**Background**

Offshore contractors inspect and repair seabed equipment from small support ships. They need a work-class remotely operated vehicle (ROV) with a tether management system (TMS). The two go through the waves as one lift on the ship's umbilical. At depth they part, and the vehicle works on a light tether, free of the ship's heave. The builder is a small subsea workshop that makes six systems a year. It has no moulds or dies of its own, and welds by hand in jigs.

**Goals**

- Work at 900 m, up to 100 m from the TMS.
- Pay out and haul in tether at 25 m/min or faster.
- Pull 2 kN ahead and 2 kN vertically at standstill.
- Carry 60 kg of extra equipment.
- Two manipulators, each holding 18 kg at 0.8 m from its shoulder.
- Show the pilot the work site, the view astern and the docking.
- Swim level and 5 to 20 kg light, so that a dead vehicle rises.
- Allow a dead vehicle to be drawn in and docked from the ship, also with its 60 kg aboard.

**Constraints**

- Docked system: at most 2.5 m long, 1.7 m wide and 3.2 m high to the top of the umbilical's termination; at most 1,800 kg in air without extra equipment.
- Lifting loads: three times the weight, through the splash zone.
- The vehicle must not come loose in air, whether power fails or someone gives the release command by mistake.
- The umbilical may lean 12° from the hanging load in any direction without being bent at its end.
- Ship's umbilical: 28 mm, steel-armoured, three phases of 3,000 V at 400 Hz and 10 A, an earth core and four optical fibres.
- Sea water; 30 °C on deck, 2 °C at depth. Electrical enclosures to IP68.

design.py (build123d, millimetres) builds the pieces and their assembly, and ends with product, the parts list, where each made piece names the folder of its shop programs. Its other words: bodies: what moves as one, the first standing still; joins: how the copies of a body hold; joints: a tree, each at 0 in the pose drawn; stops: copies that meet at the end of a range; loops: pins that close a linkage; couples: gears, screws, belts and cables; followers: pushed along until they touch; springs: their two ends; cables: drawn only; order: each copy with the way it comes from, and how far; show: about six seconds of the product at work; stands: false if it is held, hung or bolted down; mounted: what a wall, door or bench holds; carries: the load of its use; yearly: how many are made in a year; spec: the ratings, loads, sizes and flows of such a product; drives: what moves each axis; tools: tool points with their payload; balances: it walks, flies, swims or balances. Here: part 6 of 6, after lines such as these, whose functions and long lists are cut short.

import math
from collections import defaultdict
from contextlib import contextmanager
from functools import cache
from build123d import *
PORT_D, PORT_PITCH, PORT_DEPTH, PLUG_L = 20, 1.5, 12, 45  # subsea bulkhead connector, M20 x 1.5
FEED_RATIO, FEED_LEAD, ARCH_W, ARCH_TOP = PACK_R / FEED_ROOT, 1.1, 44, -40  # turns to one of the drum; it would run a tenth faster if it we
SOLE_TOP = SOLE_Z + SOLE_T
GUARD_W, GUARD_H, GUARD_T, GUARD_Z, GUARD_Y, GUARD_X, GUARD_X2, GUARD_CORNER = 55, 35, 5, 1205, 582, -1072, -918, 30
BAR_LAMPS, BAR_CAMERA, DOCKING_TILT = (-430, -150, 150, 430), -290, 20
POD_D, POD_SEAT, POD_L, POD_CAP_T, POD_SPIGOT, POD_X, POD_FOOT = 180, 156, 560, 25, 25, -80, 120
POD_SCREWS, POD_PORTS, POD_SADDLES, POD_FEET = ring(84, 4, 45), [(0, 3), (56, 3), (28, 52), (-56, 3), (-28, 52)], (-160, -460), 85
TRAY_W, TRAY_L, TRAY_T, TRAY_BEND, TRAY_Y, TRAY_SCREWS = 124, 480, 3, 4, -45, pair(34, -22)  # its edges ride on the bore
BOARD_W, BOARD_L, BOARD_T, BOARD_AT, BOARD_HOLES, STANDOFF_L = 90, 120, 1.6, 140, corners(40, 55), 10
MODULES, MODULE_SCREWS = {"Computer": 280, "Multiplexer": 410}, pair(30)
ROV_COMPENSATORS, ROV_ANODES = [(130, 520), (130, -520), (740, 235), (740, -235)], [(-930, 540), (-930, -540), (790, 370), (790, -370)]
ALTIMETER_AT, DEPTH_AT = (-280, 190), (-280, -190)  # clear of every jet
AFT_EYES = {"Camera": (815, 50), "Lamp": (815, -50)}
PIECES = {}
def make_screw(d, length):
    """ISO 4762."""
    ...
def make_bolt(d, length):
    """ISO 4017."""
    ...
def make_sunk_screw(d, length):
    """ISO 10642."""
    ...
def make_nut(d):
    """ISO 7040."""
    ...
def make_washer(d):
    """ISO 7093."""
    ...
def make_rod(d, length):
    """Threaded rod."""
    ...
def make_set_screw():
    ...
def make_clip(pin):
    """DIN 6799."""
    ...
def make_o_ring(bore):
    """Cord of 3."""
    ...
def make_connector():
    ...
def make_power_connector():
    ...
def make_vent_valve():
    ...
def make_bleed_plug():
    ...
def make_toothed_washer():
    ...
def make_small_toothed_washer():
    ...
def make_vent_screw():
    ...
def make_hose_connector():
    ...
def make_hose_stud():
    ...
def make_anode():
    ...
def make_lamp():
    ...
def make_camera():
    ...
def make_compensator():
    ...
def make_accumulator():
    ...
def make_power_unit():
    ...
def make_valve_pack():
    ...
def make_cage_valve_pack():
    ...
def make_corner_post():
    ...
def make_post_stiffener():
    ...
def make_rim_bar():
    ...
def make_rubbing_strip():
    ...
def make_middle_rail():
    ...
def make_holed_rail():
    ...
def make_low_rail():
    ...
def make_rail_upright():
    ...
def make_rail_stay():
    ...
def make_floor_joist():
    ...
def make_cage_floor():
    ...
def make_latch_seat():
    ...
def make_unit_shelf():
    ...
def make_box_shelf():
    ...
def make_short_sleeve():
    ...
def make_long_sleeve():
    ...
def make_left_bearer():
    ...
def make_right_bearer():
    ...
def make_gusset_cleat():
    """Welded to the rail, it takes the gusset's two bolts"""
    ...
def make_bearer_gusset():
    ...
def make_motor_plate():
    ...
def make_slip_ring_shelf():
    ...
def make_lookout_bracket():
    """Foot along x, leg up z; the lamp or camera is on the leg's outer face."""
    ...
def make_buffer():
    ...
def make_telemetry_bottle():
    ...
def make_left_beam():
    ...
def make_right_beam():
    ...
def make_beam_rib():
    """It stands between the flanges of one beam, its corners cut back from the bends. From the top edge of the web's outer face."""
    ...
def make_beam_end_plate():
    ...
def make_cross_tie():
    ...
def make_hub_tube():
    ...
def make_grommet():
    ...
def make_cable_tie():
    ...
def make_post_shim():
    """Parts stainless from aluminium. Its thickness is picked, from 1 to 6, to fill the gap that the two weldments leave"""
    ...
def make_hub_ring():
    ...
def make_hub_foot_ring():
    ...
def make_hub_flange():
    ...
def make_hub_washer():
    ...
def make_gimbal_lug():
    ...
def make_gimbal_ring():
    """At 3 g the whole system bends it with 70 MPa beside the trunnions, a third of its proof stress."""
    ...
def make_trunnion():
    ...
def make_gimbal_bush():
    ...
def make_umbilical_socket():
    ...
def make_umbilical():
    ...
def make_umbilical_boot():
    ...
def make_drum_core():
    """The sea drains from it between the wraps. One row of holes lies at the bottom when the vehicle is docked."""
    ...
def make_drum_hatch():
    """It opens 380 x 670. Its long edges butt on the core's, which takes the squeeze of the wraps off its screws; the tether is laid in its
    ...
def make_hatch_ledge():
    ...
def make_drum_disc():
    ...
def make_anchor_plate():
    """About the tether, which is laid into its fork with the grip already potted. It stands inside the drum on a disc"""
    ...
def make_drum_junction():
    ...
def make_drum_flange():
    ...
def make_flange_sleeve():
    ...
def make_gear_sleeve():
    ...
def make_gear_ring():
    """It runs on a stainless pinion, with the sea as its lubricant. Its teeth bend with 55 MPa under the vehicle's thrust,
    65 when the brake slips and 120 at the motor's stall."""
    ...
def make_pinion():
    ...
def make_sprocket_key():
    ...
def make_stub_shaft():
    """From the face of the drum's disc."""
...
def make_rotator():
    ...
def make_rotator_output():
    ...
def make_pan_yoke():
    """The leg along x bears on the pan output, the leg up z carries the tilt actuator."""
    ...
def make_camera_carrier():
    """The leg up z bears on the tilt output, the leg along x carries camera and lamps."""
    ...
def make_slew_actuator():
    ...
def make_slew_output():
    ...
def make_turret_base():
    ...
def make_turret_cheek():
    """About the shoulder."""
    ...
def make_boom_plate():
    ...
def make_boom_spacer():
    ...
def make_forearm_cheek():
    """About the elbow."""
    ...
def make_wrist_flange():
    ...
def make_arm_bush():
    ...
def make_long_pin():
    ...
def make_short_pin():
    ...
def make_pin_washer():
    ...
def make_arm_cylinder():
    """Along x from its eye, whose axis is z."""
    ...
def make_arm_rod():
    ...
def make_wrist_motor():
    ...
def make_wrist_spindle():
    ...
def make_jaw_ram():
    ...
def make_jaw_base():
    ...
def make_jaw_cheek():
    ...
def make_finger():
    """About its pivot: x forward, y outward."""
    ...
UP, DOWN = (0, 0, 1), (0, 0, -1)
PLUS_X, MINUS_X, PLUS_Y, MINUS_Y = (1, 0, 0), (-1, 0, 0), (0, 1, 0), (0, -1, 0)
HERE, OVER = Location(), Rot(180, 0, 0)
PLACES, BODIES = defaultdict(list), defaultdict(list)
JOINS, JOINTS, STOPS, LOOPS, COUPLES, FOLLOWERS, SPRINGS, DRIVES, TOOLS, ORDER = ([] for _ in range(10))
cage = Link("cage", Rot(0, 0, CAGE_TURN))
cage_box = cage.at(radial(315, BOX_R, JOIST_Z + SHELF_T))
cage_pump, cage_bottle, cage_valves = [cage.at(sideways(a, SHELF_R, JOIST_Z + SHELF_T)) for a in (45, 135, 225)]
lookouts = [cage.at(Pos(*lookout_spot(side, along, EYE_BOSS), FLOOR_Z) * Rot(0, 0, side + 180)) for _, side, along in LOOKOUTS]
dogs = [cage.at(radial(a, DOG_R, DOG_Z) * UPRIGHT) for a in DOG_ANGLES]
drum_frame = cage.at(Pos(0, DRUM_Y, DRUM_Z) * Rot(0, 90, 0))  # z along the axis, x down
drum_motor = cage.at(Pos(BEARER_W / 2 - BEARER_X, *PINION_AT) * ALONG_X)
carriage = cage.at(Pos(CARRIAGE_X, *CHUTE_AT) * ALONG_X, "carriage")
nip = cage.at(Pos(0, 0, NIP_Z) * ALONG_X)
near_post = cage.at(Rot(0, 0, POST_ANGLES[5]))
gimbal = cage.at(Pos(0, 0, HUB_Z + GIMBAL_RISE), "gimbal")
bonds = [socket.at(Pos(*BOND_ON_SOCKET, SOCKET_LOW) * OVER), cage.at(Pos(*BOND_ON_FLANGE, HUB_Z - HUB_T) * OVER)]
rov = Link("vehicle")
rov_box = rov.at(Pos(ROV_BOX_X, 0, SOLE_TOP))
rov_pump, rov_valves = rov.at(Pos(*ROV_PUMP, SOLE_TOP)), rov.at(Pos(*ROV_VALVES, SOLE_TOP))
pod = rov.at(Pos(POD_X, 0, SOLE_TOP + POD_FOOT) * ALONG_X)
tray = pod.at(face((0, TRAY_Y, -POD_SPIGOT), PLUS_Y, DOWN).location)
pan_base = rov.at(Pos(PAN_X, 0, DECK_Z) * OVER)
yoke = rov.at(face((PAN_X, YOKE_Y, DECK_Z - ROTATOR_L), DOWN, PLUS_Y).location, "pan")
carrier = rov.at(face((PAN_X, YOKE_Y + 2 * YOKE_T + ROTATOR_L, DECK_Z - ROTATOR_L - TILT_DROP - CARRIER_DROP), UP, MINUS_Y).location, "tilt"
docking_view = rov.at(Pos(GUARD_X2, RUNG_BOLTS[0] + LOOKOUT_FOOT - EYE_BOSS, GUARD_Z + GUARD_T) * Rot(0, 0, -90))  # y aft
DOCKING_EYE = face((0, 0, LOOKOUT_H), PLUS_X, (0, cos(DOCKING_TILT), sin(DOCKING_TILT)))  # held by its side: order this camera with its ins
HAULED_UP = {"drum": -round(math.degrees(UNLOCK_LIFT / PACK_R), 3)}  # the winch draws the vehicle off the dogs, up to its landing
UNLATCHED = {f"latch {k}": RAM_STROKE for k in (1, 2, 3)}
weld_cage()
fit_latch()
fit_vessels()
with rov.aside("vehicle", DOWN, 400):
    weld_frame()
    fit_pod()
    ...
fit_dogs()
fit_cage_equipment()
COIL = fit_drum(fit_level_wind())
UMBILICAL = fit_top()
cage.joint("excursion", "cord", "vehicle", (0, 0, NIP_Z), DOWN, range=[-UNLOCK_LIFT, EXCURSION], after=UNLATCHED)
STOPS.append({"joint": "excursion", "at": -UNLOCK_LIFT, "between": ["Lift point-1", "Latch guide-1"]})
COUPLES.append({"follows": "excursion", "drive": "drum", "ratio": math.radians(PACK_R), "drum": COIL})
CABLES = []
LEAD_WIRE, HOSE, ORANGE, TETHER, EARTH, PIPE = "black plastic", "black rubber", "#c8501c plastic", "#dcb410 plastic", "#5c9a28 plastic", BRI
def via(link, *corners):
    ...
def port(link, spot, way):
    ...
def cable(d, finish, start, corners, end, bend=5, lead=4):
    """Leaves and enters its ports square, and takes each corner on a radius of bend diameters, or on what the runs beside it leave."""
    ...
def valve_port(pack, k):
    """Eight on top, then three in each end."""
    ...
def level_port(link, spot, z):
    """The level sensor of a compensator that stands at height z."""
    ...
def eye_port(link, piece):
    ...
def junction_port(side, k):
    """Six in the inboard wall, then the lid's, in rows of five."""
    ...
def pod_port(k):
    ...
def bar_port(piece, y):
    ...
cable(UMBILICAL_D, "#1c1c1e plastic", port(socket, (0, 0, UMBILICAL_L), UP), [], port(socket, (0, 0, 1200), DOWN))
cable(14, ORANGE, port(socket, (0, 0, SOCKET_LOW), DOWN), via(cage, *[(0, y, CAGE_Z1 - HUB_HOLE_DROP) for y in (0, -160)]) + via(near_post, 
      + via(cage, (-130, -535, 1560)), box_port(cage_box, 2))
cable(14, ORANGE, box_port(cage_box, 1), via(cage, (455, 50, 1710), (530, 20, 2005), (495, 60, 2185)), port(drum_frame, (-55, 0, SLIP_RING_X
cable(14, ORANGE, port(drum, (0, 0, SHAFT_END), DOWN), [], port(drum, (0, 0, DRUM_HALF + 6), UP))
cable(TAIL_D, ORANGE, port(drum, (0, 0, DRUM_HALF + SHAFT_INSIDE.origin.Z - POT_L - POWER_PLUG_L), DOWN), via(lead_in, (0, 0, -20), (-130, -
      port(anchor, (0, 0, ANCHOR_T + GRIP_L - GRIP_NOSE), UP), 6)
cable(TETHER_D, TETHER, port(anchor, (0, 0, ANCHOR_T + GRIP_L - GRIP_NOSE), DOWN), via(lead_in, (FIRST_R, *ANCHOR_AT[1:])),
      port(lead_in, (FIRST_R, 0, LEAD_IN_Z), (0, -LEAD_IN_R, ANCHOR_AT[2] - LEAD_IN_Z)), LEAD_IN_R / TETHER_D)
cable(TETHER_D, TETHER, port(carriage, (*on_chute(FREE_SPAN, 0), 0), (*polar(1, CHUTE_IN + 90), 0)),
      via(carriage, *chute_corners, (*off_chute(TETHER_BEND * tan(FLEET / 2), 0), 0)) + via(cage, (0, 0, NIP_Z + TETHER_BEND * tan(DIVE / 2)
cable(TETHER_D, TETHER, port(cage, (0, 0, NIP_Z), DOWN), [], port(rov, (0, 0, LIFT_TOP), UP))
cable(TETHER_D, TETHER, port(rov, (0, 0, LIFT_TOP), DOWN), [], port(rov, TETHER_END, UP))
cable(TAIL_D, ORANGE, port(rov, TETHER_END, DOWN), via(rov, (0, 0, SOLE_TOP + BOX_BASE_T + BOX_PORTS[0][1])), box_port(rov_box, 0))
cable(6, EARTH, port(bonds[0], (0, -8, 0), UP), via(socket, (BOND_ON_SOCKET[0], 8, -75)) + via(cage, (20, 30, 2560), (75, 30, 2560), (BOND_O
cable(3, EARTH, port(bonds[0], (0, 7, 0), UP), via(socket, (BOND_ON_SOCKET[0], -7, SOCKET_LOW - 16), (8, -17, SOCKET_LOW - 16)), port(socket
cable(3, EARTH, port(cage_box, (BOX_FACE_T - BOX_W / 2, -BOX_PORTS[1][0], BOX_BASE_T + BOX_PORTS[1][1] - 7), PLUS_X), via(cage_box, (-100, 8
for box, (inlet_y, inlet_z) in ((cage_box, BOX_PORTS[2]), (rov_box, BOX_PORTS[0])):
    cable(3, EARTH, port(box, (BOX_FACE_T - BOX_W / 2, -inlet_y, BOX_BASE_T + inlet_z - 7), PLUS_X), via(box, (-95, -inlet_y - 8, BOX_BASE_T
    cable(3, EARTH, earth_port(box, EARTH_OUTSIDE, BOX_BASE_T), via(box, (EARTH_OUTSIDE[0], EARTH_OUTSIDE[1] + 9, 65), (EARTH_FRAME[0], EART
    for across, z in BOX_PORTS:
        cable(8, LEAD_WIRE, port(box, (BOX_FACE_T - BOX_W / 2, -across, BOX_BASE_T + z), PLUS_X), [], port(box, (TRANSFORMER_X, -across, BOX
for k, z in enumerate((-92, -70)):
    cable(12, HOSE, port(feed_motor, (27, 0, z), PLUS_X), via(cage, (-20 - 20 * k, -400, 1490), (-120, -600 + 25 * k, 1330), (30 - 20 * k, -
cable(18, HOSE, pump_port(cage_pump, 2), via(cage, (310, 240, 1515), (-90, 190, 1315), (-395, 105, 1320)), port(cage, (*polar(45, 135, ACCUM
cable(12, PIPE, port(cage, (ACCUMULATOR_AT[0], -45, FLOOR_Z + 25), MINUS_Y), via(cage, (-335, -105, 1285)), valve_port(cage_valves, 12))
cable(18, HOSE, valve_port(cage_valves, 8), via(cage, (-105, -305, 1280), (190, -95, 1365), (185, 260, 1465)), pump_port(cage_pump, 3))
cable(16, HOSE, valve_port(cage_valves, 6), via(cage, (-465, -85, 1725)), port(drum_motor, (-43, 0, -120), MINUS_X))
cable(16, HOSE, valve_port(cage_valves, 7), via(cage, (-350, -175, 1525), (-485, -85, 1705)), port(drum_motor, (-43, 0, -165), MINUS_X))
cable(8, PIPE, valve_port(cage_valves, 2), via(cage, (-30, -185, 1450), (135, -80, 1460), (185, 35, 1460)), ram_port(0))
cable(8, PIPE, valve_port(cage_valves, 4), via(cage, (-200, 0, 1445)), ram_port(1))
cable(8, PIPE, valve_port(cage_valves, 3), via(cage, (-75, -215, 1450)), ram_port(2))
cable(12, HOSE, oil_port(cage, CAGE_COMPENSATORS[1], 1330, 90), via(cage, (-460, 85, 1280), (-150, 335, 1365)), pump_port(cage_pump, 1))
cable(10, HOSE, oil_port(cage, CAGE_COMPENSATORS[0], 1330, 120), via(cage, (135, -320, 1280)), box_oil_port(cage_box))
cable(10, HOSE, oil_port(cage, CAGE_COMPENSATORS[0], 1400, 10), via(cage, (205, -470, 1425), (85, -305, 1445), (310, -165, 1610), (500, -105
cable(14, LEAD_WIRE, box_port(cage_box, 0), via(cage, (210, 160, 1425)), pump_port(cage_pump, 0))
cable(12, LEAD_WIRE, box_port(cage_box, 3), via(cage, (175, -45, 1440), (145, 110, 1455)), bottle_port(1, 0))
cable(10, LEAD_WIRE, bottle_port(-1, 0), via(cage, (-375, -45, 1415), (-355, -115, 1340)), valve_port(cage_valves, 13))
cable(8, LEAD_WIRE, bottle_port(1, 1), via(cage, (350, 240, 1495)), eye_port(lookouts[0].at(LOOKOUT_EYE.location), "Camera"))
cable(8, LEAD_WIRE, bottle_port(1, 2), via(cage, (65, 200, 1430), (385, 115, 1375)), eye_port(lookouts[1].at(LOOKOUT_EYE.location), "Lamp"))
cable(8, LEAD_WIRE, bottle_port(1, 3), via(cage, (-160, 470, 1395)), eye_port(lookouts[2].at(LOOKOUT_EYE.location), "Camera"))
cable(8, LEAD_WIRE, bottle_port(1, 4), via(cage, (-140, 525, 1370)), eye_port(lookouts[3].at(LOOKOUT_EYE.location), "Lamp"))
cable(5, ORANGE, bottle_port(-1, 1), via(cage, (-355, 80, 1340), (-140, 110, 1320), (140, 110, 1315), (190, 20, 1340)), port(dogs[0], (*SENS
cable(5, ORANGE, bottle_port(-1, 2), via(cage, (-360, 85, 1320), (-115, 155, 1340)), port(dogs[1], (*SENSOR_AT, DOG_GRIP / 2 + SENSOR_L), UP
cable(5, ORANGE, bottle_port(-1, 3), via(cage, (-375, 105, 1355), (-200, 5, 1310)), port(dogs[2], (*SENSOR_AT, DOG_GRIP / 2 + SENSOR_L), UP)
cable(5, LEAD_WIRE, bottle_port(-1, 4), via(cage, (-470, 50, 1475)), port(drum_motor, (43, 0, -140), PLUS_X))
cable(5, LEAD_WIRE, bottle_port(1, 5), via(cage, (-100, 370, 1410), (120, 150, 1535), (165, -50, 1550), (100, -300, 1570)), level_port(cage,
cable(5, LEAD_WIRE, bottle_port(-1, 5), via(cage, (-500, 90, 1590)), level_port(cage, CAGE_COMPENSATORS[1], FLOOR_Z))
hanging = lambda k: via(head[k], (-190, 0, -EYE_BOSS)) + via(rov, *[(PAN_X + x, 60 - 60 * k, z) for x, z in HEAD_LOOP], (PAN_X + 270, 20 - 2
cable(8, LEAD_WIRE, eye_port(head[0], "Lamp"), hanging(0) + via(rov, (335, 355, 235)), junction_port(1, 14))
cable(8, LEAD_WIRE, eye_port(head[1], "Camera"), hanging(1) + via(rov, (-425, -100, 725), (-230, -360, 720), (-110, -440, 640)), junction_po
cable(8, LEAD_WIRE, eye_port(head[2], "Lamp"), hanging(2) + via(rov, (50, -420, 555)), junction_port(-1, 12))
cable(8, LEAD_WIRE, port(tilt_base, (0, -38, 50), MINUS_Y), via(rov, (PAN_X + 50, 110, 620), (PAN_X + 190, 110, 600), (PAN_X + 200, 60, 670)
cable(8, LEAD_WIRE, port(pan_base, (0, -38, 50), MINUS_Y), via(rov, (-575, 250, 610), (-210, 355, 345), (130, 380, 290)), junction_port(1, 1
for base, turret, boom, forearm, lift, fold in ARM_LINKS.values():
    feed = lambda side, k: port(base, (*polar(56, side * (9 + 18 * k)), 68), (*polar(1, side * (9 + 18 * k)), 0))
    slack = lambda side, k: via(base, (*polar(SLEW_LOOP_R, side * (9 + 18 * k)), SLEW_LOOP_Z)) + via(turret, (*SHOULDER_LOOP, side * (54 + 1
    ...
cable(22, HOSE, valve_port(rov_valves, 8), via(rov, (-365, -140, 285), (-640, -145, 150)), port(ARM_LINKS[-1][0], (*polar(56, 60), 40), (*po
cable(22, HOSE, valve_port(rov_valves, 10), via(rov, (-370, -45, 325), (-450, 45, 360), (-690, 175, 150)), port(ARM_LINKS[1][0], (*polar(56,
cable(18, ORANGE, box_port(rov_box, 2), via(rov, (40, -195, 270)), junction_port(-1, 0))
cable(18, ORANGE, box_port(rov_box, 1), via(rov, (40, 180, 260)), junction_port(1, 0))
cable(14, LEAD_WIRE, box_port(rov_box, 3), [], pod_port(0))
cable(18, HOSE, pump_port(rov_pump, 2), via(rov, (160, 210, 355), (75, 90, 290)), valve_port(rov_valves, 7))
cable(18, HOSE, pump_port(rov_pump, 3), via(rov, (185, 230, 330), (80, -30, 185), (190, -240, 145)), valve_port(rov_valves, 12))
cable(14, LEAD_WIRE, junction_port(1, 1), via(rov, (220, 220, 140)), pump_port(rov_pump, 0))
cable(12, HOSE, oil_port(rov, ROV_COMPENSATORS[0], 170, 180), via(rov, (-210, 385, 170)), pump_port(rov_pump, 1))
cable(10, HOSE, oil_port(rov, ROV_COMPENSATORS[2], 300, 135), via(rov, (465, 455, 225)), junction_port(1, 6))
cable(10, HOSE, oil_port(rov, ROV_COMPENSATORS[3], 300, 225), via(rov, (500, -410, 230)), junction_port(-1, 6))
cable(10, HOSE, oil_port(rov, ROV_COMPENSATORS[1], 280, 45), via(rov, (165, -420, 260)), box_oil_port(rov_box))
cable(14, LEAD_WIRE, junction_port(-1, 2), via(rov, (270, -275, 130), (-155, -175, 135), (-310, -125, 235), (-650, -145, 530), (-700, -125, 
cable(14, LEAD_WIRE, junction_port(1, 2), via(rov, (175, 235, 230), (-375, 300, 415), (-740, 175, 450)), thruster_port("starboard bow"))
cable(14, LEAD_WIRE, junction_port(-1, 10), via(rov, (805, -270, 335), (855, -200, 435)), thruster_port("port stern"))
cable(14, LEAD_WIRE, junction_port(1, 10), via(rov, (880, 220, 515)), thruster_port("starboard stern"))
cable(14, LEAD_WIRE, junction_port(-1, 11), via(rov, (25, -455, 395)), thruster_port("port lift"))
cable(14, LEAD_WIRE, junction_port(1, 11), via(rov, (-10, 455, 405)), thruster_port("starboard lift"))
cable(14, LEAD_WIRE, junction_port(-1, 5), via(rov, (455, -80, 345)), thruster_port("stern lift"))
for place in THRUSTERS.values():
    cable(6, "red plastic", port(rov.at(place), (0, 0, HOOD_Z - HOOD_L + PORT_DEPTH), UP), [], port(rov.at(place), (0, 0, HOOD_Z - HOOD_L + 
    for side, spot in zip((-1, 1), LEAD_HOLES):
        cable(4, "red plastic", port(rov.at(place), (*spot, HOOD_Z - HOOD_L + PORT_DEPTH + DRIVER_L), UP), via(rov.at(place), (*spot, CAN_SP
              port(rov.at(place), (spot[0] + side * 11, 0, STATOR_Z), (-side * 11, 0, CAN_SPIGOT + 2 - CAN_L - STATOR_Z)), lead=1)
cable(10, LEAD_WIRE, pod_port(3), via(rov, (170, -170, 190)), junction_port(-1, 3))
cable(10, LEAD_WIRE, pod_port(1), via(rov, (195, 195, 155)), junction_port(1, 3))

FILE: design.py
cable(10, LEAD_WIRE, pod_port(4), via(rov, (150, -135, 240)), valve_port(rov_valves, 13))
cable(8, LEAD_WIRE, pod_port(2), via(rov, (15, -25, 320), (-325, -90, 320), (-505, -195, 455), (-885, -285, 915)), bar_port("Camera", BAR_CAMERA))
# The outer lamps' leads climb the floats' noses inboard of the arms' sweep.
past_arm = lambda side: [(x, side * y, z) for x, y, z in ((-375, 375, 410), (-530, 385, 425), (-630, 420, 550), (-705, 375, 675), (-750, 295, 755), (-890, 302, 920))]
cable(8, LEAD_WIRE, junction_port(-1, 16), via(rov, *past_arm(-1)), bar_port("Lamp", BAR_LAMPS[0]))
cable(8, LEAD_WIRE, junction_port(-1, 17), via(rov, (-125, -435, 640), (-260, -345, 720), (-485, -105, 725), (-560, -55, 760), (-760, -45, 955)), bar_port("Lamp", BAR_LAMPS[1]))
cable(8, LEAD_WIRE, junction_port(1, 17), via(rov, (310, 355, 235), (255, 280, 270), (65, 55, 450), (-55, 45, 595), (-100, 45, 720), (-785, 55, 1085)), bar_port("Lamp", BAR_LAMPS[2]))
cable(8, LEAD_WIRE, junction_port(1, 16), via(rov, *past_arm(1)), bar_port("Lamp", BAR_LAMPS[3]))
cable(8, LEAD_WIRE, junction_port(-1, 18), via(rov, (255, -255, 245), (30, -50, 470), (-165, -50, 730), (-780, -20, 1130), (-850, -235, 1165), (-1010, -220, 1165)),
      eye_port(docking_view.at(DOCKING_EYE.location), "Camera"))
cable(8, LEAD_WIRE, junction_port(1, 18), via(rov, (255, 255, 245), (30, 50, 470), (-165, 50, 730), (-750, 35, 1020)), port(rov, (GUARD_X2 + 38, 0, GUARD_Z - 130), PLUS_X))
cable(8, LEAD_WIRE, junction_port(1, 4), via(rov, (360, 310, 140), (295, 290, 145), (130, 235, 225)), port(rov, (*ALTIMETER_AT, SOLE_TOP + GAUGE_H), UP))
cable(8, LEAD_WIRE, junction_port(-1, 4), via(rov, (95, -340, 270)), port(rov, (*DEPTH_AT, SOLE_TOP + GAUGE_H), UP))
cable(8, LEAD_WIRE, junction_port(1, 20), via(rov, (510, 365, 230), (565, 280, 130)), eye_port(rov.at(Pos(*AFT_EYES["Camera"], SOLE_TOP) * OVER), "Camera"))
cable(8, LEAD_WIRE, junction_port(-1, 20), via(rov, (510, -365, 230), (585, -280, 125)), eye_port(rov.at(Pos(*AFT_EYES["Lamp"], SOLE_TOP) * OVER), "Lamp"))
cable(5, LEAD_WIRE, junction_port(1, 7), via(rov, (175, 510, 475)), level_port(rov, ROV_COMPENSATORS[0], SOLE_TOP))
cable(5, LEAD_WIRE, junction_port(-1, 7), via(rov, (175, -510, 475)), level_port(rov, ROV_COMPENSATORS[1], SOLE_TOP))
cable(5, LEAD_WIRE, junction_port(1, 15), via(rov, (765, 305, 475)), level_port(rov, ROV_COMPENSATORS[2], SOLE_TOP))
cable(5, LEAD_WIRE, junction_port(-1, 15), via(rov, (705, -265, 475)), level_port(rov, ROV_COMPENSATORS[3], SOLE_TOP))


# Inside the pod
def pod_lead(d, finish, k, offset, corners, end):
    """From the stem of a connector, through its port in the head."""
    spot = (POD_PORTS[k][0] + offset[0], POD_PORTS[k][1] + offset[1])
    cable(d, finish, port(pod, (*spot, POD_CAP_T - PORT_DEPTH), DOWN), [*via(pod, (*spot, -POD_SPIGOT - 4 * d)), *corners], end)


BOARD_TOP, MODULE_TOP = STANDOFF_L + BOARD_T, TRAY_T + MODULE_H
module_port = lambda piece, x, y: port(tray, (MODULES[piece] + x, y, MODULE_TOP), UP)
board_port = lambda x, y: port(tray, (BOARD_AT + x, y, BOARD_TOP), UP)
pod_lead(4, "red plastic", 0, (0, -4), via(tray, (50, -15, 50)), board_port(-50, -20))  # 24 V
pod_lead(4, "red plastic", 0, (4, 3), via(tray, (60, -8, 58), (170, -14, 78), (MODULES["Computer"] - 35, -16, 78)), module_port("Computer", -35, -16))  # 24 V
pod_lead(3, ORANGE, 0, (-4, 3), via(tray, (50, 4, 58), (150, 8, 104), (MODULES["Multiplexer"], 14, 104)), module_port("Multiplexer", 0, 14))  # fibre
pod_lead(5, LEAD_WIRE, 4, (0, 0), via(tray, (BOARD_AT - 50, 15, 90)), board_port(-50, 15))  # valve coils
cable(4, "blue plastic", board_port(50, 0), via(tray, (BOARD_AT + 55, 0, 76)), module_port("Computer", -35, 0))  # RS-485
cable(4, "blue plastic", module_port("Computer", 35, 0), via(tray, (345, 0, 80)), module_port("Multiplexer", -35, 0))  # data and 24 V
pod_lead(4, "blue plastic", 2, (0, 0), via(tray, (300, -15, 98), (MODULES["Multiplexer"], 0, 98)), module_port("Multiplexer", 0, 0))  # camera
for k, y, lamps in ((1, -30, 25), (3, 30, 30)):
    pod_lead(5, LEAD_WIRE, k, (0, 0), via(tray, (120, y, 82), (240, y, 82)), module_port("Computer", 0, y))
    pod_lead(2, "white plastic", k, (0, -6), via(tray, (40, y, 40), (BOARD_AT - 50 - (k == 1) * 20, lamps, 34)), board_port(-50, lamps))  # dimming


SPINNING = lambda turns: {f"{name} thruster": 360 * turns for name in THRUSTERS}
ARMS = lambda **angles: {f"{side} {joint}": angle for side in ("port", "starboard") for joint, angle in angles.items()}
SHOW = [
    {"move": HAULED_UP, "seconds": 0.3},
    {"move": UNLATCHED, "seconds": 0.8},
    {"move": {"drum": 110, "feed": round(110 * FEED_RATIO), **SPINNING(2)}, "seconds": 1.4},
    {"light": True, "move": {"pan": 30, "tilt": -25, **ARMS(slew=45, shoulder=-15, elbow=70, jaw=13), **SPINNING(4)}, "seconds": 1.4},
    {"move": {"pan": -25, "tilt": 15, **ARMS(slew=35, shoulder=-40, elbow=80, wrist=180, jaw=0), **SPINNING(6)}, "seconds": 1.4},
    {"move": {"pan": 0, "tilt": 0, **ARMS(slew=0, shoulder=0, elbow=0, wrist=360), **SPINNING(4)}, "seconds": 1.2},
    {"move": {**HAULED_UP, "feed": 0, **SPINNING(2)}, "seconds": 1.4},
    {"move": dict.fromkeys(UNLATCHED, 0), "seconds": 0.8},
    {"move": {"drum": 0}, "seconds": 0.3},
]


def parents_first(joints, body="cage"):
    return [j for joint in joints if joint["on"] == body for j in (joint, *parents_first(joints, joint["moves"]))]


if __name__ == "__main__":
    assembly = Compound(children=[
        *[at * make_cage_floor() for at in PLACES["Cage floor"]],  # Cage floor
        *[at * make_floor_joist() for at in PLACES["Floor joist"]],  # Floor joist
        *[at * make_latch_seat() for at in PLACES["Latch seat"]],  # Latch seat
        *[at * make_box_shelf() for at in PLACES["Box shelf"]],  # Box shelf
        *[at * make_earth_boss() for at in PLACES["Earth boss"]],  # Earth boss
        *[at * make_unit_shelf() for at in PLACES["Unit shelf"]],  # Unit shelf
        *[at * make_corner_post() for at in PLACES["Corner post"]],  # Corner post
        *[at * make_post_stiffener() for at in PLACES["Post stiffener"]],  # Post stiffener
        *[at * make_rim_bar() for at in PLACES["Rim bar"]],  # Rim bar
        *[at * make_middle_rail() for at in PLACES["Middle rail"]],  # Middle rail
        *[at * make_holed_rail() for at in PLACES["Holed rail"]],  # Holed rail
        *[at * make_low_rail() for at in PLACES["Low rail"]],  # Low rail
        *[at * make_rail_upright() for at in PLACES["Rail upright"]],  # Rail upright
        *[at * make_rail_stay() for at in PLACES["Rail stay"]],  # Rail stay
        *[at * make_right_bearer() for at in PLACES["Right bearer"]],  # Right bearer
        *[at * make_long_sleeve() for at in PLACES["Long sleeve"]],  # Long sleeve
        *[at * make_short_sleeve() for at in PLACES["Short sleeve"]],  # Short sleeve
        *[at * make_bearer_gusset() for at in PLACES["Bearer gusset"]],  # Bearer gusset
        *[at * make_gusset_cleat() for at in PLACES["Gusset cleat"]],  # Gusset cleat
        *[at * make_left_bearer() for at in PLACES["Left bearer"]],  # Left bearer
        *[at * make_motor_plate() for at in PLACES["Motor plate"]],  # Motor plate
        *[at * make_slip_ring_shelf() for at in PLACES["Slip ring shelf"]],  # Slip ring shelf
        *[at * make_docking_cone() for at in PLACES["Docking cone"]],  # Docking cone
        *[at * make_latch_base() for at in PLACES["Latch base"]],  # Latch base
        *[at * make_latch_cheek() for at in PLACES["Latch cheek"]],  # Latch cheek
        *[at * make_latch_guide() for at in PLACES["Latch guide"]],  # Latch guide
        *[at * make_latch_top() for at in PLACES["Latch top"]],  # Latch top
        *[at * make_feed_cheek() for at in PLACES["Feed cheek"]],  # Feed cheek
        *[at * make_mouth_plate() for at in PLACES["Mouth plate"]],  # Mouth plate
        *[at * make_dog_spring() for at in PLACES["Dog spring"]],  # Dog spring
        *[at * make_dog_sensor() for at in PLACES["Dog sensor"]],  # Dog sensor
        *[at * make_pinch_spring() for at in PLACES["Pinch spring"]],  # Pinch spring
        *[at * make_pinch_bridge() for at in PLACES["Pinch bridge"]],  # Pinch bridge
        *[at * make_pinch_arm() for at in PLACES["Pinch arm"]],  # Pinch arm
        *[at * make_pinch_roller() for at in PLACES["Pinch roller"]],  # Pinch roller
        *[at * make_pinch_pin() for at in PLACES["Pinch pin"]],  # Pinch pin
        *[at * make_small_pin() for at in PLACES["Small pin"]],  # Small pin
        *[at * make_feed_wheel() for at in PLACES["Feed wheel"]],  # Feed wheel
        *[at * make_feed_motor() for at in PLACES["Feed motor"]],  # Feed motor
        *[at * make_feed_motor_shaft() for at in PLACES["Feed motor shaft"]],  # Feed motor shaft
        *[at * make_set_screw() for at in PLACES["Set screw"]],  # Set screw
        *[at * make_buffer() for at in PLACES["Buffer"]],  # Buffer
        *[at * make_accumulator() for at in PLACES["Accumulator"]],  # Accumulator
        *[at * make_compensator() for at in PLACES["Compensator"]],  # Compensator
        *[at * make_bottom_rail() for at in PLACES["Bottom rail"]],  # Bottom rail
        *[at * make_cross_tube() for at in PLACES["Cross tube"]],  # Cross tube
        *[at * make_sole_plate() for at in PLACES["Sole plate"]],  # Sole plate
        *[at * make_frame_post() for at in PLACES["Frame post"]],  # Frame post
        *[at * make_top_rail() for at in PLACES["Top rail"]],  # Top rail
        *[at * make_lift_beam() for at in PLACES["Lift beam"]],  # Lift beam
        *[at * make_lift_column() for at in PLACES["Lift column"]],  # Lift column
        *[at * make_deck_plate() for at in PLACES["Deck plate"]],  # Deck plate
        *[at * make_column_cap() for at in PLACES["Column cap"]],  # Column cap
        *[at * make_skid() for at in PLACES["Skid"]],  # Skid
        *[at * make_pod_head() for at in PLACES["Pod head"]],  # Pod head
        *[at * make_connector() for at in PLACES["Connector"]],  # Connector
        *[at * make_pod_tray() for at in PLACES["Pod tray"]],  # Pod tray
        *[at * make_standoff() for at in PLACES["Standoff"]],  # Standoff
        *[at * make_valve_board() for at in PLACES["Valve board"]],  # Valve board
        *[at * make_computer() for at in PLACES["Computer"]],  # Computer
        *[at * make_multiplexer() for at in PLACES["Multiplexer"]],  # Multiplexer
        *[at * make_pod_tube() for at in PLACES["Pod tube"]],  # Pod tube
        *[at * make_pod_cap() for at in PLACES["Pod cap"]],  # Pod cap
        *[at * make_vent_valve() for at in PLACES["Vent valve"]],  # Vent valve
        *[at * make_pod_saddle() for at in PLACES["Pod saddle"]],  # Pod saddle
        *[at * make_pod_strap() for at in PLACES["Pod strap"]],  # Pod strap

        *[at * make_box_base() for at in PLACES["Box base"]],  # Box base
        *[at * make_box_wall() for at in PLACES["Box wall"]],  # Box wall
        *[at * make_box_face() for at in PLACES["Box face"]],  # Box face
        *[at * make_box_flange() for at in PLACES["Box flange"]],  # Box flange
        *[at * make_vehicle_transformer() for at in PLACES["Vehicle transformer"]],  # Vehicle transformer
        *[at * make_toothed_washer() for at in PLACES["Toothed washer"]],  # Toothed washer
        *[at * make_small_toothed_washer() for at in PLACES["Small toothed washer"]],  # Small toothed washer
        *[at * make_power_connector() for at in PLACES["Power connector"]],  # Power connector
        *[at * make_hose_stud() for at in PLACES["Hose stud"]],  # Hose stud
        *[at * make_bleed_plug() for at in PLACES["Bleed plug"]],  # Bleed plug
        *[at * make_vent_screw() for at in PLACES["Vent screw"]],  # Vent screw
        *[at * make_box_gasket() for at in PLACES["Box gasket"]],  # Box gasket
        *[at * make_box_window() for at in PLACES["Box window"]],  # Box window
        *[at * make_lid_sleeve() for at in PLACES["Lid sleeve"]],  # Lid sleeve
        *[at * make_box_bezel() for at in PLACES["Box bezel"]],  # Box bezel
        *[at * make_power_unit() for at in PLACES["Power unit"]],  # Power unit
        *[at * make_valve_pack() for at in PLACES["Valve pack"]],  # Valve pack
        *[at * make_cage_valve_pack() for at in PLACES["Cage valve pack"]],  # Cage valve pack
        *[at * make_anode() for at in PLACES["Anode"]],  # Anode
        *[at * make_trim_weight() for at in PLACES["Trim weight"]],  # Trim weight
        *[at * make_altimeter() for at in PLACES["Altimeter"]],  # Altimeter
        *[at * make_depth_sensor() for at in PLACES["Depth sensor"]],  # Depth sensor
        *[at * make_camera() for at in PLACES["Camera"]],  # Camera
        *[at * make_lamp() for at in PLACES["Lamp"]],  # Lamp
        *[at * make_trim_float() for at in PLACES["Trim float"]],  # Trim float
        *[at * make_float_sleeve() for at in PLACES["Float sleeve"]],  # Float sleeve
        *[at * make_junction_box() for at in PLACES["Junction box"]],  # Junction box
        *[at * make_tether_grip() for at in PLACES["Tether grip"]],  # Tether grip
        *[at * make_thruster_tube() for at in PLACES["Thruster tube"]],  # Thruster tube
        *[at * make_stator() for at in PLACES["Stator"]],  # Stator
        *[at * make_thruster_shaft() for at in PLACES["Thruster shaft"]],  # Thruster shaft
        *[at * make_bearing_inner() for at in PLACES["Bearing inner"]],  # Bearing inner
        *[at * make_bearing_outer() for at in PLACES["Bearing outer"]],  # Bearing outer
        *[at * make_thruster_nose() for at in PLACES["Thruster nose"]],  # Thruster nose
        *[at * make_circlip() for at in PLACES["Circlip"]],  # Circlip
        *[at * make_shaft_seal() for at in PLACES["Shaft seal"]],  # Shaft seal
        *[at * make_rotor() for at in PLACES["Rotor"]],  # Rotor
        *[at * make_duct() for at in PLACES["Duct"]],  # Duct
        *[at * make_duct_sleeve() for at in PLACES["Duct sleeve"]],  # Duct sleeve
        *[at * make_thruster_bulkhead() for at in PLACES["Thruster bulkhead"]],  # Thruster bulkhead
        *[at * make_thruster_hood() for at in PLACES["Thruster hood"]],  # Thruster hood
        *[at * make_thruster_driver() for at in PLACES["Thruster driver"]],  # Thruster driver
        *[at * make_hose_connector() for at in PLACES["Hose connector"]],  # Hose connector
        *[at * make_drive_pin() for at in PLACES["Drive pin"]],  # Drive pin
        *[at * make_propeller() for at in PLACES["Propeller"]],  # Propeller
        *[at * make_propeller_washer() for at in PLACES["Propeller washer"]],  # Propeller washer
        *[at * make_thruster_saddle() for at in PLACES["Thruster saddle"]],  # Thruster saddle
        *[at * make_thruster_strap() for at in PLACES["Thruster strap"]],  # Thruster strap
        *[at * make_rotator() for at in PLACES["Rotator"]],  # Rotator
        *[at * make_rotator_output() for at in PLACES["Rotator output"]],  # Rotator output
        *[at * make_pan_yoke() for at in PLACES["Pan yoke"]],  # Pan yoke
        *[at * make_camera_carrier() for at in PLACES["Camera carrier"]],  # Camera carrier
        *[at * make_slew_actuator() for at in PLACES["Slew actuator"]],  # Slew actuator
        *[at * make_slew_output() for at in PLACES["Slew output"]],  # Slew output
        *[at * make_turret_base() for at in PLACES["Turret base"]],  # Turret base
        *[at * make_turret_cheek() for at in PLACES["Turret cheek"]],  # Turret cheek
        *[at * make_arm_bush() for at in PLACES["Arm bush"]],  # Arm bush
        *[at * make_boom_plate() for at in PLACES["Boom plate"]],  # Boom plate
        *[at * make_boom_spacer() for at in PLACES["Boom spacer"]],  # Boom spacer
        *[at * make_long_pin() for at in PLACES["Long pin"]],  # Long pin
        *[at * make_pin_washer() for at in PLACES["Pin washer"]],  # Pin washer
        *[at * make_arm_cylinder() for at in PLACES["Arm cylinder"]],  # Arm cylinder
        *[at * make_arm_rod() for at in PLACES["Arm rod"]],  # Arm rod
        *[at * make_short_pin() for at in PLACES["Short pin"]],  # Short pin
        *[at * make_wrist_flange() for at in PLACES["Wrist flange"]],  # Wrist flange
        *[at * make_forearm_cheek() for at in PLACES["Forearm cheek"]],  # Forearm cheek
        *[at * make_wrist_motor() for at in PLACES["Wrist motor"]],  # Wrist motor
        *[at * make_wrist_spindle() for at in PLACES["Wrist spindle"]],  # Wrist spindle
        *[at * make_jaw_ram() for at in PLACES["Jaw ram"]],  # Jaw ram
        *[at * make_jaw_base() for at in PLACES["Jaw base"]],  # Jaw base
        *[at * make_jaw_cheek() for at in PLACES["Jaw cheek"]],  # Jaw cheek
        *[at * make_finger() for at in PLACES["Finger"]],  # Finger
        *[at * make_lift_point() for at in PLACES["Lift point"]],  # Lift point
        *[at * make_lift_collar() for at in PLACES["Lift collar"]],  # Lift collar
        *[at * make_lift_flange() for at in PLACES["Lift flange"]],  # Lift flange
        *[at * make_bend_stiffener() for at in PLACES["Bend stiffener"]],  # Bend stiffener
        *[at * make_aft_underfloat() for at in PLACES["Aft underfloat"]],  # Aft underfloat
        *[at * make_port_bow_underfloat() for at in PLACES["Port bow underfloat"]],  # Port bow underfloat
        *[at * make_port_aft_float() for at in PLACES["Port aft float"]],  # Port aft float
        *[at * make_port_bow_float() for at in PLACES["Port bow float"]],  # Port bow float
        *[at * make_starboard_bow_underfloat() for at in PLACES["Starboard bow underfloat"]],  # Starboard bow underfloat
        *[at * make_starboard_aft_float() for at in PLACES["Starboard aft float"]],  # Starboard aft float
        *[at * make_starboard_bow_float() for at in PLACES["Starboard bow float"]],  # Starboard bow float
        *[at * make_float_washer() for at in PLACES["Float washer"]],  # Float washer
        *[at * make_fender() for at in PLACES["Fender"]],  # Fender
        *[at * make_guard_front() for at in PLACES["Guard front"]],  # Guard front
        *[at * make_guard_rib() for at in PLACES["Guard rib"]],  # Guard rib
        *[at * make_guard_mitre() for at in PLACES["Guard mitre"]],  # Guard mitre
        *[at * make_port_guard_arm() for at in PLACES["Port guard arm"]],  # Port guard arm
        *[at * make_guard_slope() for at in PLACES["Guard slope"]],  # Guard slope
        *[at * make_guard_foot() for at in PLACES["Guard foot"]],  # Guard foot
        *[at * make_guard_cap() for at in PLACES["Guard cap"]],  # Guard cap
        *[at * make_beacon_bracket() for at in PLACES["Beacon bracket"]],  # Beacon bracket
        *[at * make_starboard_guard_arm() for at in PLACES["Starboard guard arm"]],  # Starboard guard arm
        *[at * make_guard_rung() for at in PLACES["Guard rung"]],  # Guard rung
        *[at * make_guard_prop() for at in PLACES["Guard prop"]],  # Guard prop
        *[at * make_guard_spine() for at in PLACES["Guard spine"]],  # Guard spine
        *[at * make_beacon_clamp() for at in PLACES["Beacon clamp"]],  # Beacon clamp
        *[at * make_beacon() for at in PLACES["Beacon"]],  # Beacon
        *[at * make_beacon_transducer() for at in PLACES["Beacon transducer"]],  # Beacon transducer
        *[at * make_sonar() for at in PLACES["Sonar"]],  # Sonar
        *[at * make_latch_dog() for at in PLACES["Latch dog"]],  # Latch dog
        *[at * make_dog_pin() for at in PLACES["Dog pin"]],  # Dog pin
        *[at * make_latch_cylinder() for at in PLACES["Latch cylinder"]],  # Latch cylinder
        *[at * make_latch_ram() for at in PLACES["Latch ram"]],  # Latch ram
        *[at * make_bell_mouth() for at in PLACES["Bell mouth"]],  # Bell mouth
        *[at * make_cage_transformer() for at in PLACES["Cage transformer"]],  # Cage transformer
        *[at * make_telemetry_bottle() for at in PLACES["Telemetry bottle"]],  # Telemetry bottle
        *[at * make_lookout_bracket() for at in PLACES["Lookout bracket"]],  # Lookout bracket
        *[at * make_chute_cheek() for at in PLACES["Chute cheek"]],  # Chute cheek
        *[at * make_chute_keeper() for at in PLACES["Chute keeper"]],  # Chute keeper
        *[at * make_chute_web() for at in PLACES["Chute web"]],  # Chute web
        *[at * make_carriage_sleeve() for at in PLACES["Carriage sleeve"]],  # Carriage sleeve
        *[at * make_horn_plate() for at in PLACES["Horn plate"]],  # Horn plate
        *[at * make_chute_horn() for at in PLACES["Chute horn"]],  # Chute horn
        *[at * make_chute_roller() for at in PLACES["Chute roller"]],  # Chute roller
        *[at * make_carriage_bush() for at in PLACES["Carriage bush"]],  # Carriage bush
        *[at * make_bush_circlip() for at in PLACES["Bush circlip"]],  # Bush circlip
        *[at * make_diamond_screw() for at in PLACES["Diamond screw"]],  # Diamond screw
        *[at * make_diamond_nut() for at in PLACES["Diamond nut"]],  # Diamond nut
        *[at * make_sprocket_key() for at in PLACES["Sprocket key"]],  # Sprocket key
        *[at * make_screw_sprocket() for at in PLACES["Screw sprocket"]],  # Screw sprocket
        *[at * make_guide_rod() for at in PLACES["Guide rod"]],  # Guide rod
        *[at * make_winder_plate() for at in PLACES["Winder plate"]],  # Winder plate
        *[at * make_winder_bush() for at in PLACES["Winder bush"]],  # Winder bush
        *[at * make_winder_shim() for at in PLACES["Winder shim"]],  # Winder shim
        *[at * make_drum_motor() for at in PLACES["Drum motor"]],  # Drum motor
        *[at * make_drum_motor_shaft() for at in PLACES["Drum motor shaft"]],  # Drum motor shaft
        *[at * make_pinion() for at in PLACES["Pinion"]],  # Pinion
        *[at * make_drum_disc() for at in PLACES["Drum disc"]],  # Drum disc
        *[at * make_anchor_plate() for at in PLACES["Anchor plate"]],  # Anchor plate
        *[at * make_drum_core() for at in PLACES["Drum core"]],  # Drum core
        *[at * make_hatch_ledge() for at in PLACES["Hatch ledge"]],  # Hatch ledge
        *[at * make_drum_hatch() for at in PLACES["Drum hatch"]],  # Drum hatch
        *[at * make_drum_grip() for at in PLACES["Drum grip"]],  # Drum grip
        *[at * make_stub_shaft() for at in PLACES["Stub shaft"]],  # Stub shaft
        *[at * make_drum_flange() for at in PLACES["Drum flange"]],  # Drum flange
        *[at * make_gear_sleeve() for at in PLACES["Gear sleeve"]],  # Gear sleeve
        *[at * make_gear_ring() for at in PLACES["Gear ring"]],  # Gear ring
        *[at * make_pillow_insert() for at in PLACES["Pillow insert"]],  # Pillow insert
        *[at * make_pillow_block() for at in PLACES["Pillow block"]],  # Pillow block
        *[at * make_drum_junction() for at in PLACES["Drum junction"]],  # Drum junction
        *[at * make_flange_sleeve() for at in PLACES["Flange sleeve"]],  # Flange sleeve
        *[at * make_drum_sprocket() for at in PLACES["Drum sprocket"]],  # Drum sprocket
        *[at * make_slip_ring_rotor() for at in PLACES["Slip ring rotor"]],  # Slip ring rotor
        *[at * make_slip_ring_stator() for at in PLACES["Slip ring stator"]],  # Slip ring stator
        *[at * make_tether_coil() for at in PLACES["Tether coil"]],  # Tether coil
        *[at * make_chain_tensioner() for at in PLACES["Chain tensioner"]],  # Chain tensioner
        *[at * make_chain() for at in PLACES["Chain"]],  # Chain
        *[at * make_hub_tube() for at in PLACES["Hub tube"]],  # Hub tube
        *[at * make_right_beam() for at in PLACES["Right beam"]],  # Right beam
        *[at * make_beam_end_plate() for at in PLACES["Beam end plate"]],  # Beam end plate
        *[at * make_beam_rib() for at in PLACES["Beam rib"]],  # Beam rib
        *[at * make_left_beam() for at in PLACES["Left beam"]],  # Left beam
        *[at * make_cross_tie() for at in PLACES["Cross tie"]],  # Cross tie
        *[at * make_hub_ring() for at in PLACES["Hub ring"]],  # Hub ring
        *[at * make_hub_foot_ring() for at in PLACES["Hub foot ring"]],  # Hub foot ring
        *[at * make_hub_flange() for at in PLACES["Hub flange"]],  # Hub flange
        *[at * make_gimbal_lug() for at in PLACES["Gimbal lug"]],  # Gimbal lug
        *[at * make_umbilical_socket() for at in PLACES["Umbilical socket"]],  # Umbilical socket
        *[at * make_umbilical() for at in PLACES["Umbilical"]],  # Umbilical
        *[at * make_umbilical_boot() for at in PLACES["Umbilical boot"]],  # Umbilical boot
        *[at * make_gimbal_bush() for at in PLACES["Gimbal bush"]],  # Gimbal bush
        *[at * make_gimbal_ring() for at in PLACES["Gimbal ring"]],  # Gimbal ring
        *[at * make_trunnion() for at in PLACES["Trunnion"]],  # Trunnion
        *[at * make_hub_washer() for at in PLACES["Hub washer"]],  # Hub washer
        *[at * make_grommet() for at in PLACES["Grommet"]],  # Grommet
        *[at * make_post_shim() for at in PLACES["Post shim"]],  # Post shim
        *[at * make_cable_tie() for at in PLACES["Cable tie"]],  # Cable tie
        *[at * make_rubbing_strip() for at in PLACES["Rubbing strip"]],  # Rubbing strip
        *[at * make_bolt(10, 20) for at in PLACES["Bolt M10x20"]],  # Bolt M10x20
        *[at * make_bolt(10, 75) for at in PLACES["Bolt M10x75"]],  # Bolt M10x75

        *[at * make_bolt(12, 30) for at in PLACES["Bolt M12x30"]],  # Bolt M12x30
        *[at * make_bolt(16, 120) for at in PLACES["Bolt M16x120"]],  # Bolt M16x120
        *[at * make_clip(10) for at in PLACES["Clip 10"]],  # Clip 10
        *[at * make_clip(16) for at in PLACES["Clip 16"]],  # Clip 16
        *[at * make_nut(8) for at in PLACES["Nut M8"]],  # Nut M8
        *[at * make_nut(10) for at in PLACES["Nut M10"]],  # Nut M10
        *[at * make_nut(12) for at in PLACES["Nut M12"]],  # Nut M12
        *[at * make_nut(16) for at in PLACES["Nut M16"]],  # Nut M16
        *[at * make_o_ring(74) for at in PLACES["O ring 74"]],  # O ring 74
        *[at * make_o_ring(109) for at in PLACES["O ring 109"]],  # O ring 109
        *[at * make_o_ring(150) for at in PLACES["O ring 150"]],  # O ring 150
        *[at * make_rod(10, 320) for at in PLACES["Rod M10x320"]],  # Rod M10x320
        *[at * make_rod(10, 380) for at in PLACES["Rod M10x380"]],  # Rod M10x380
        *[at * make_rod(12, 350) for at in PLACES["Rod M12x350"]],  # Rod M12x350
        *[at * make_rod(12, 375) for at in PLACES["Rod M12x375"]],  # Rod M12x375
        *[at * make_screw(3, 8) for at in PLACES["Screw M3x8"]],  # Screw M3x8
        *[at * make_screw(4, 10) for at in PLACES["Screw M4x10"]],  # Screw M4x10
        *[at * make_screw(5, 20) for at in PLACES["Screw M5x20"]],  # Screw M5x20
        *[at * make_screw(5, 30) for at in PLACES["Screw M5x30"]],  # Screw M5x30
        *[at * make_screw(6, 8) for at in PLACES["Screw M6x8"]],  # Screw M6x8
        *[at * make_screw(6, 12) for at in PLACES["Screw M6x12"]],  # Screw M6x12
        *[at * make_screw(6, 14) for at in PLACES["Screw M6x14"]],  # Screw M6x14
        *[at * make_screw(6, 16) for at in PLACES["Screw M6x16"]],  # Screw M6x16
        *[at * make_screw(6, 18) for at in PLACES["Screw M6x18"]],  # Screw M6x18
        *[at * make_screw(6, 20) for at in PLACES["Screw M6x20"]],  # Screw M6x20
        *[at * make_screw(6, 35) for at in PLACES["Screw M6x35"]],  # Screw M6x35
        *[at * make_screw(6, 40) for at in PLACES["Screw M6x40"]],  # Screw M6x40
        *[at * make_screw(8, 10) for at in PLACES["Screw M8x10"]],  # Screw M8x10
        *[at * make_screw(8, 14) for at in PLACES["Screw M8x14"]],  # Screw M8x14
        *[at * make_screw(8, 16) for at in PLACES["Screw M8x16"]],  # Screw M8x16
        *[at * make_screw(8, 18) for at in PLACES["Screw M8x18"]],  # Screw M8x18
        *[at * make_screw(8, 20) for at in PLACES["Screw M8x20"]],  # Screw M8x20
        *[at * make_screw(8, 25) for at in PLACES["Screw M8x25"]],  # Screw M8x25
        *[at * make_screw(8, 30) for at in PLACES["Screw M8x30"]],  # Screw M8x30
        *[at * make_screw(8, 40) for at in PLACES["Screw M8x40"]],  # Screw M8x40
        *[at * make_screw(8, 50) for at in PLACES["Screw M8x50"]],  # Screw M8x50
        *[at * make_screw(10, 10) for at in PLACES["Screw M10x10"]],  # Screw M10x10
        *[at * make_screw(10, 20) for at in PLACES["Screw M10x20"]],  # Screw M10x20
        *[at * make_screw(10, 30) for at in PLACES["Screw M10x30"]],  # Screw M10x30
        *[at * make_screw(10, 35) for at in PLACES["Screw M10x35"]],  # Screw M10x35
        *[at * make_screw(10, 50) for at in PLACES["Screw M10x50"]],  # Screw M10x50
        *[at * make_screw(10, 75) for at in PLACES["Screw M10x75"]],  # Screw M10x75
        *[at * make_screw(12, 25) for at in PLACES["Screw M12x25"]],  # Screw M12x25
        *[at * make_screw(12, 30) for at in PLACES["Screw M12x30"]],  # Screw M12x30
        *[at * make_screw(12, 40) for at in PLACES["Screw M12x40"]],  # Screw M12x40
        *[at * make_sunk_screw(6, 16) for at in PLACES["Sunk screw M6x16"]],  # Sunk screw M6x16
        *[at * make_sunk_screw(8, 35) for at in PLACES["Sunk screw M8x35"]],  # Sunk screw M8x35
        *[at * make_sunk_screw(10, 30) for at in PLACES["Sunk screw M10x30"]],  # Sunk screw M10x30
        *[at * make_sunk_screw(10, 120) for at in PLACES["Sunk screw M10x120"]],  # Sunk screw M10x120
        *[at * make_washer(5) for at in PLACES["Washer M5"]],  # Washer M5
        *[at * make_washer(8) for at in PLACES["Washer M8"]],  # Washer M8
        *[at * make_washer(10) for at in PLACES["Washer M10"]],  # Washer M10
    ])

product = {
    "name": "Work-class ROV with tether management system",
    "yearly": 6,
    "pieces": PIECES,
    "bodies": dict(BODIES),
    "joins": JOINS,
    "joints": parents_first(JOINTS),
    "stops": STOPS,
    "loops": LOOPS,
    "couples": COUPLES,
    "followers": FOLLOWERS,
    "springs": SPRINGS,
    "drives": DRIVES,
    "tools": TOOLS,
    "cables": CABLES,
    "order": ORDER,
    "show": SHOW,
    "carries": [{"on": ["Sole plate-1"], "newtons": 600}],  # 60 kg of payload
    "balances": True,
    "stands": False,
    "mounted": [UMBILICAL],
    "spec": {"grams": 1459000, "volts": 3000, "ip": 68},
}
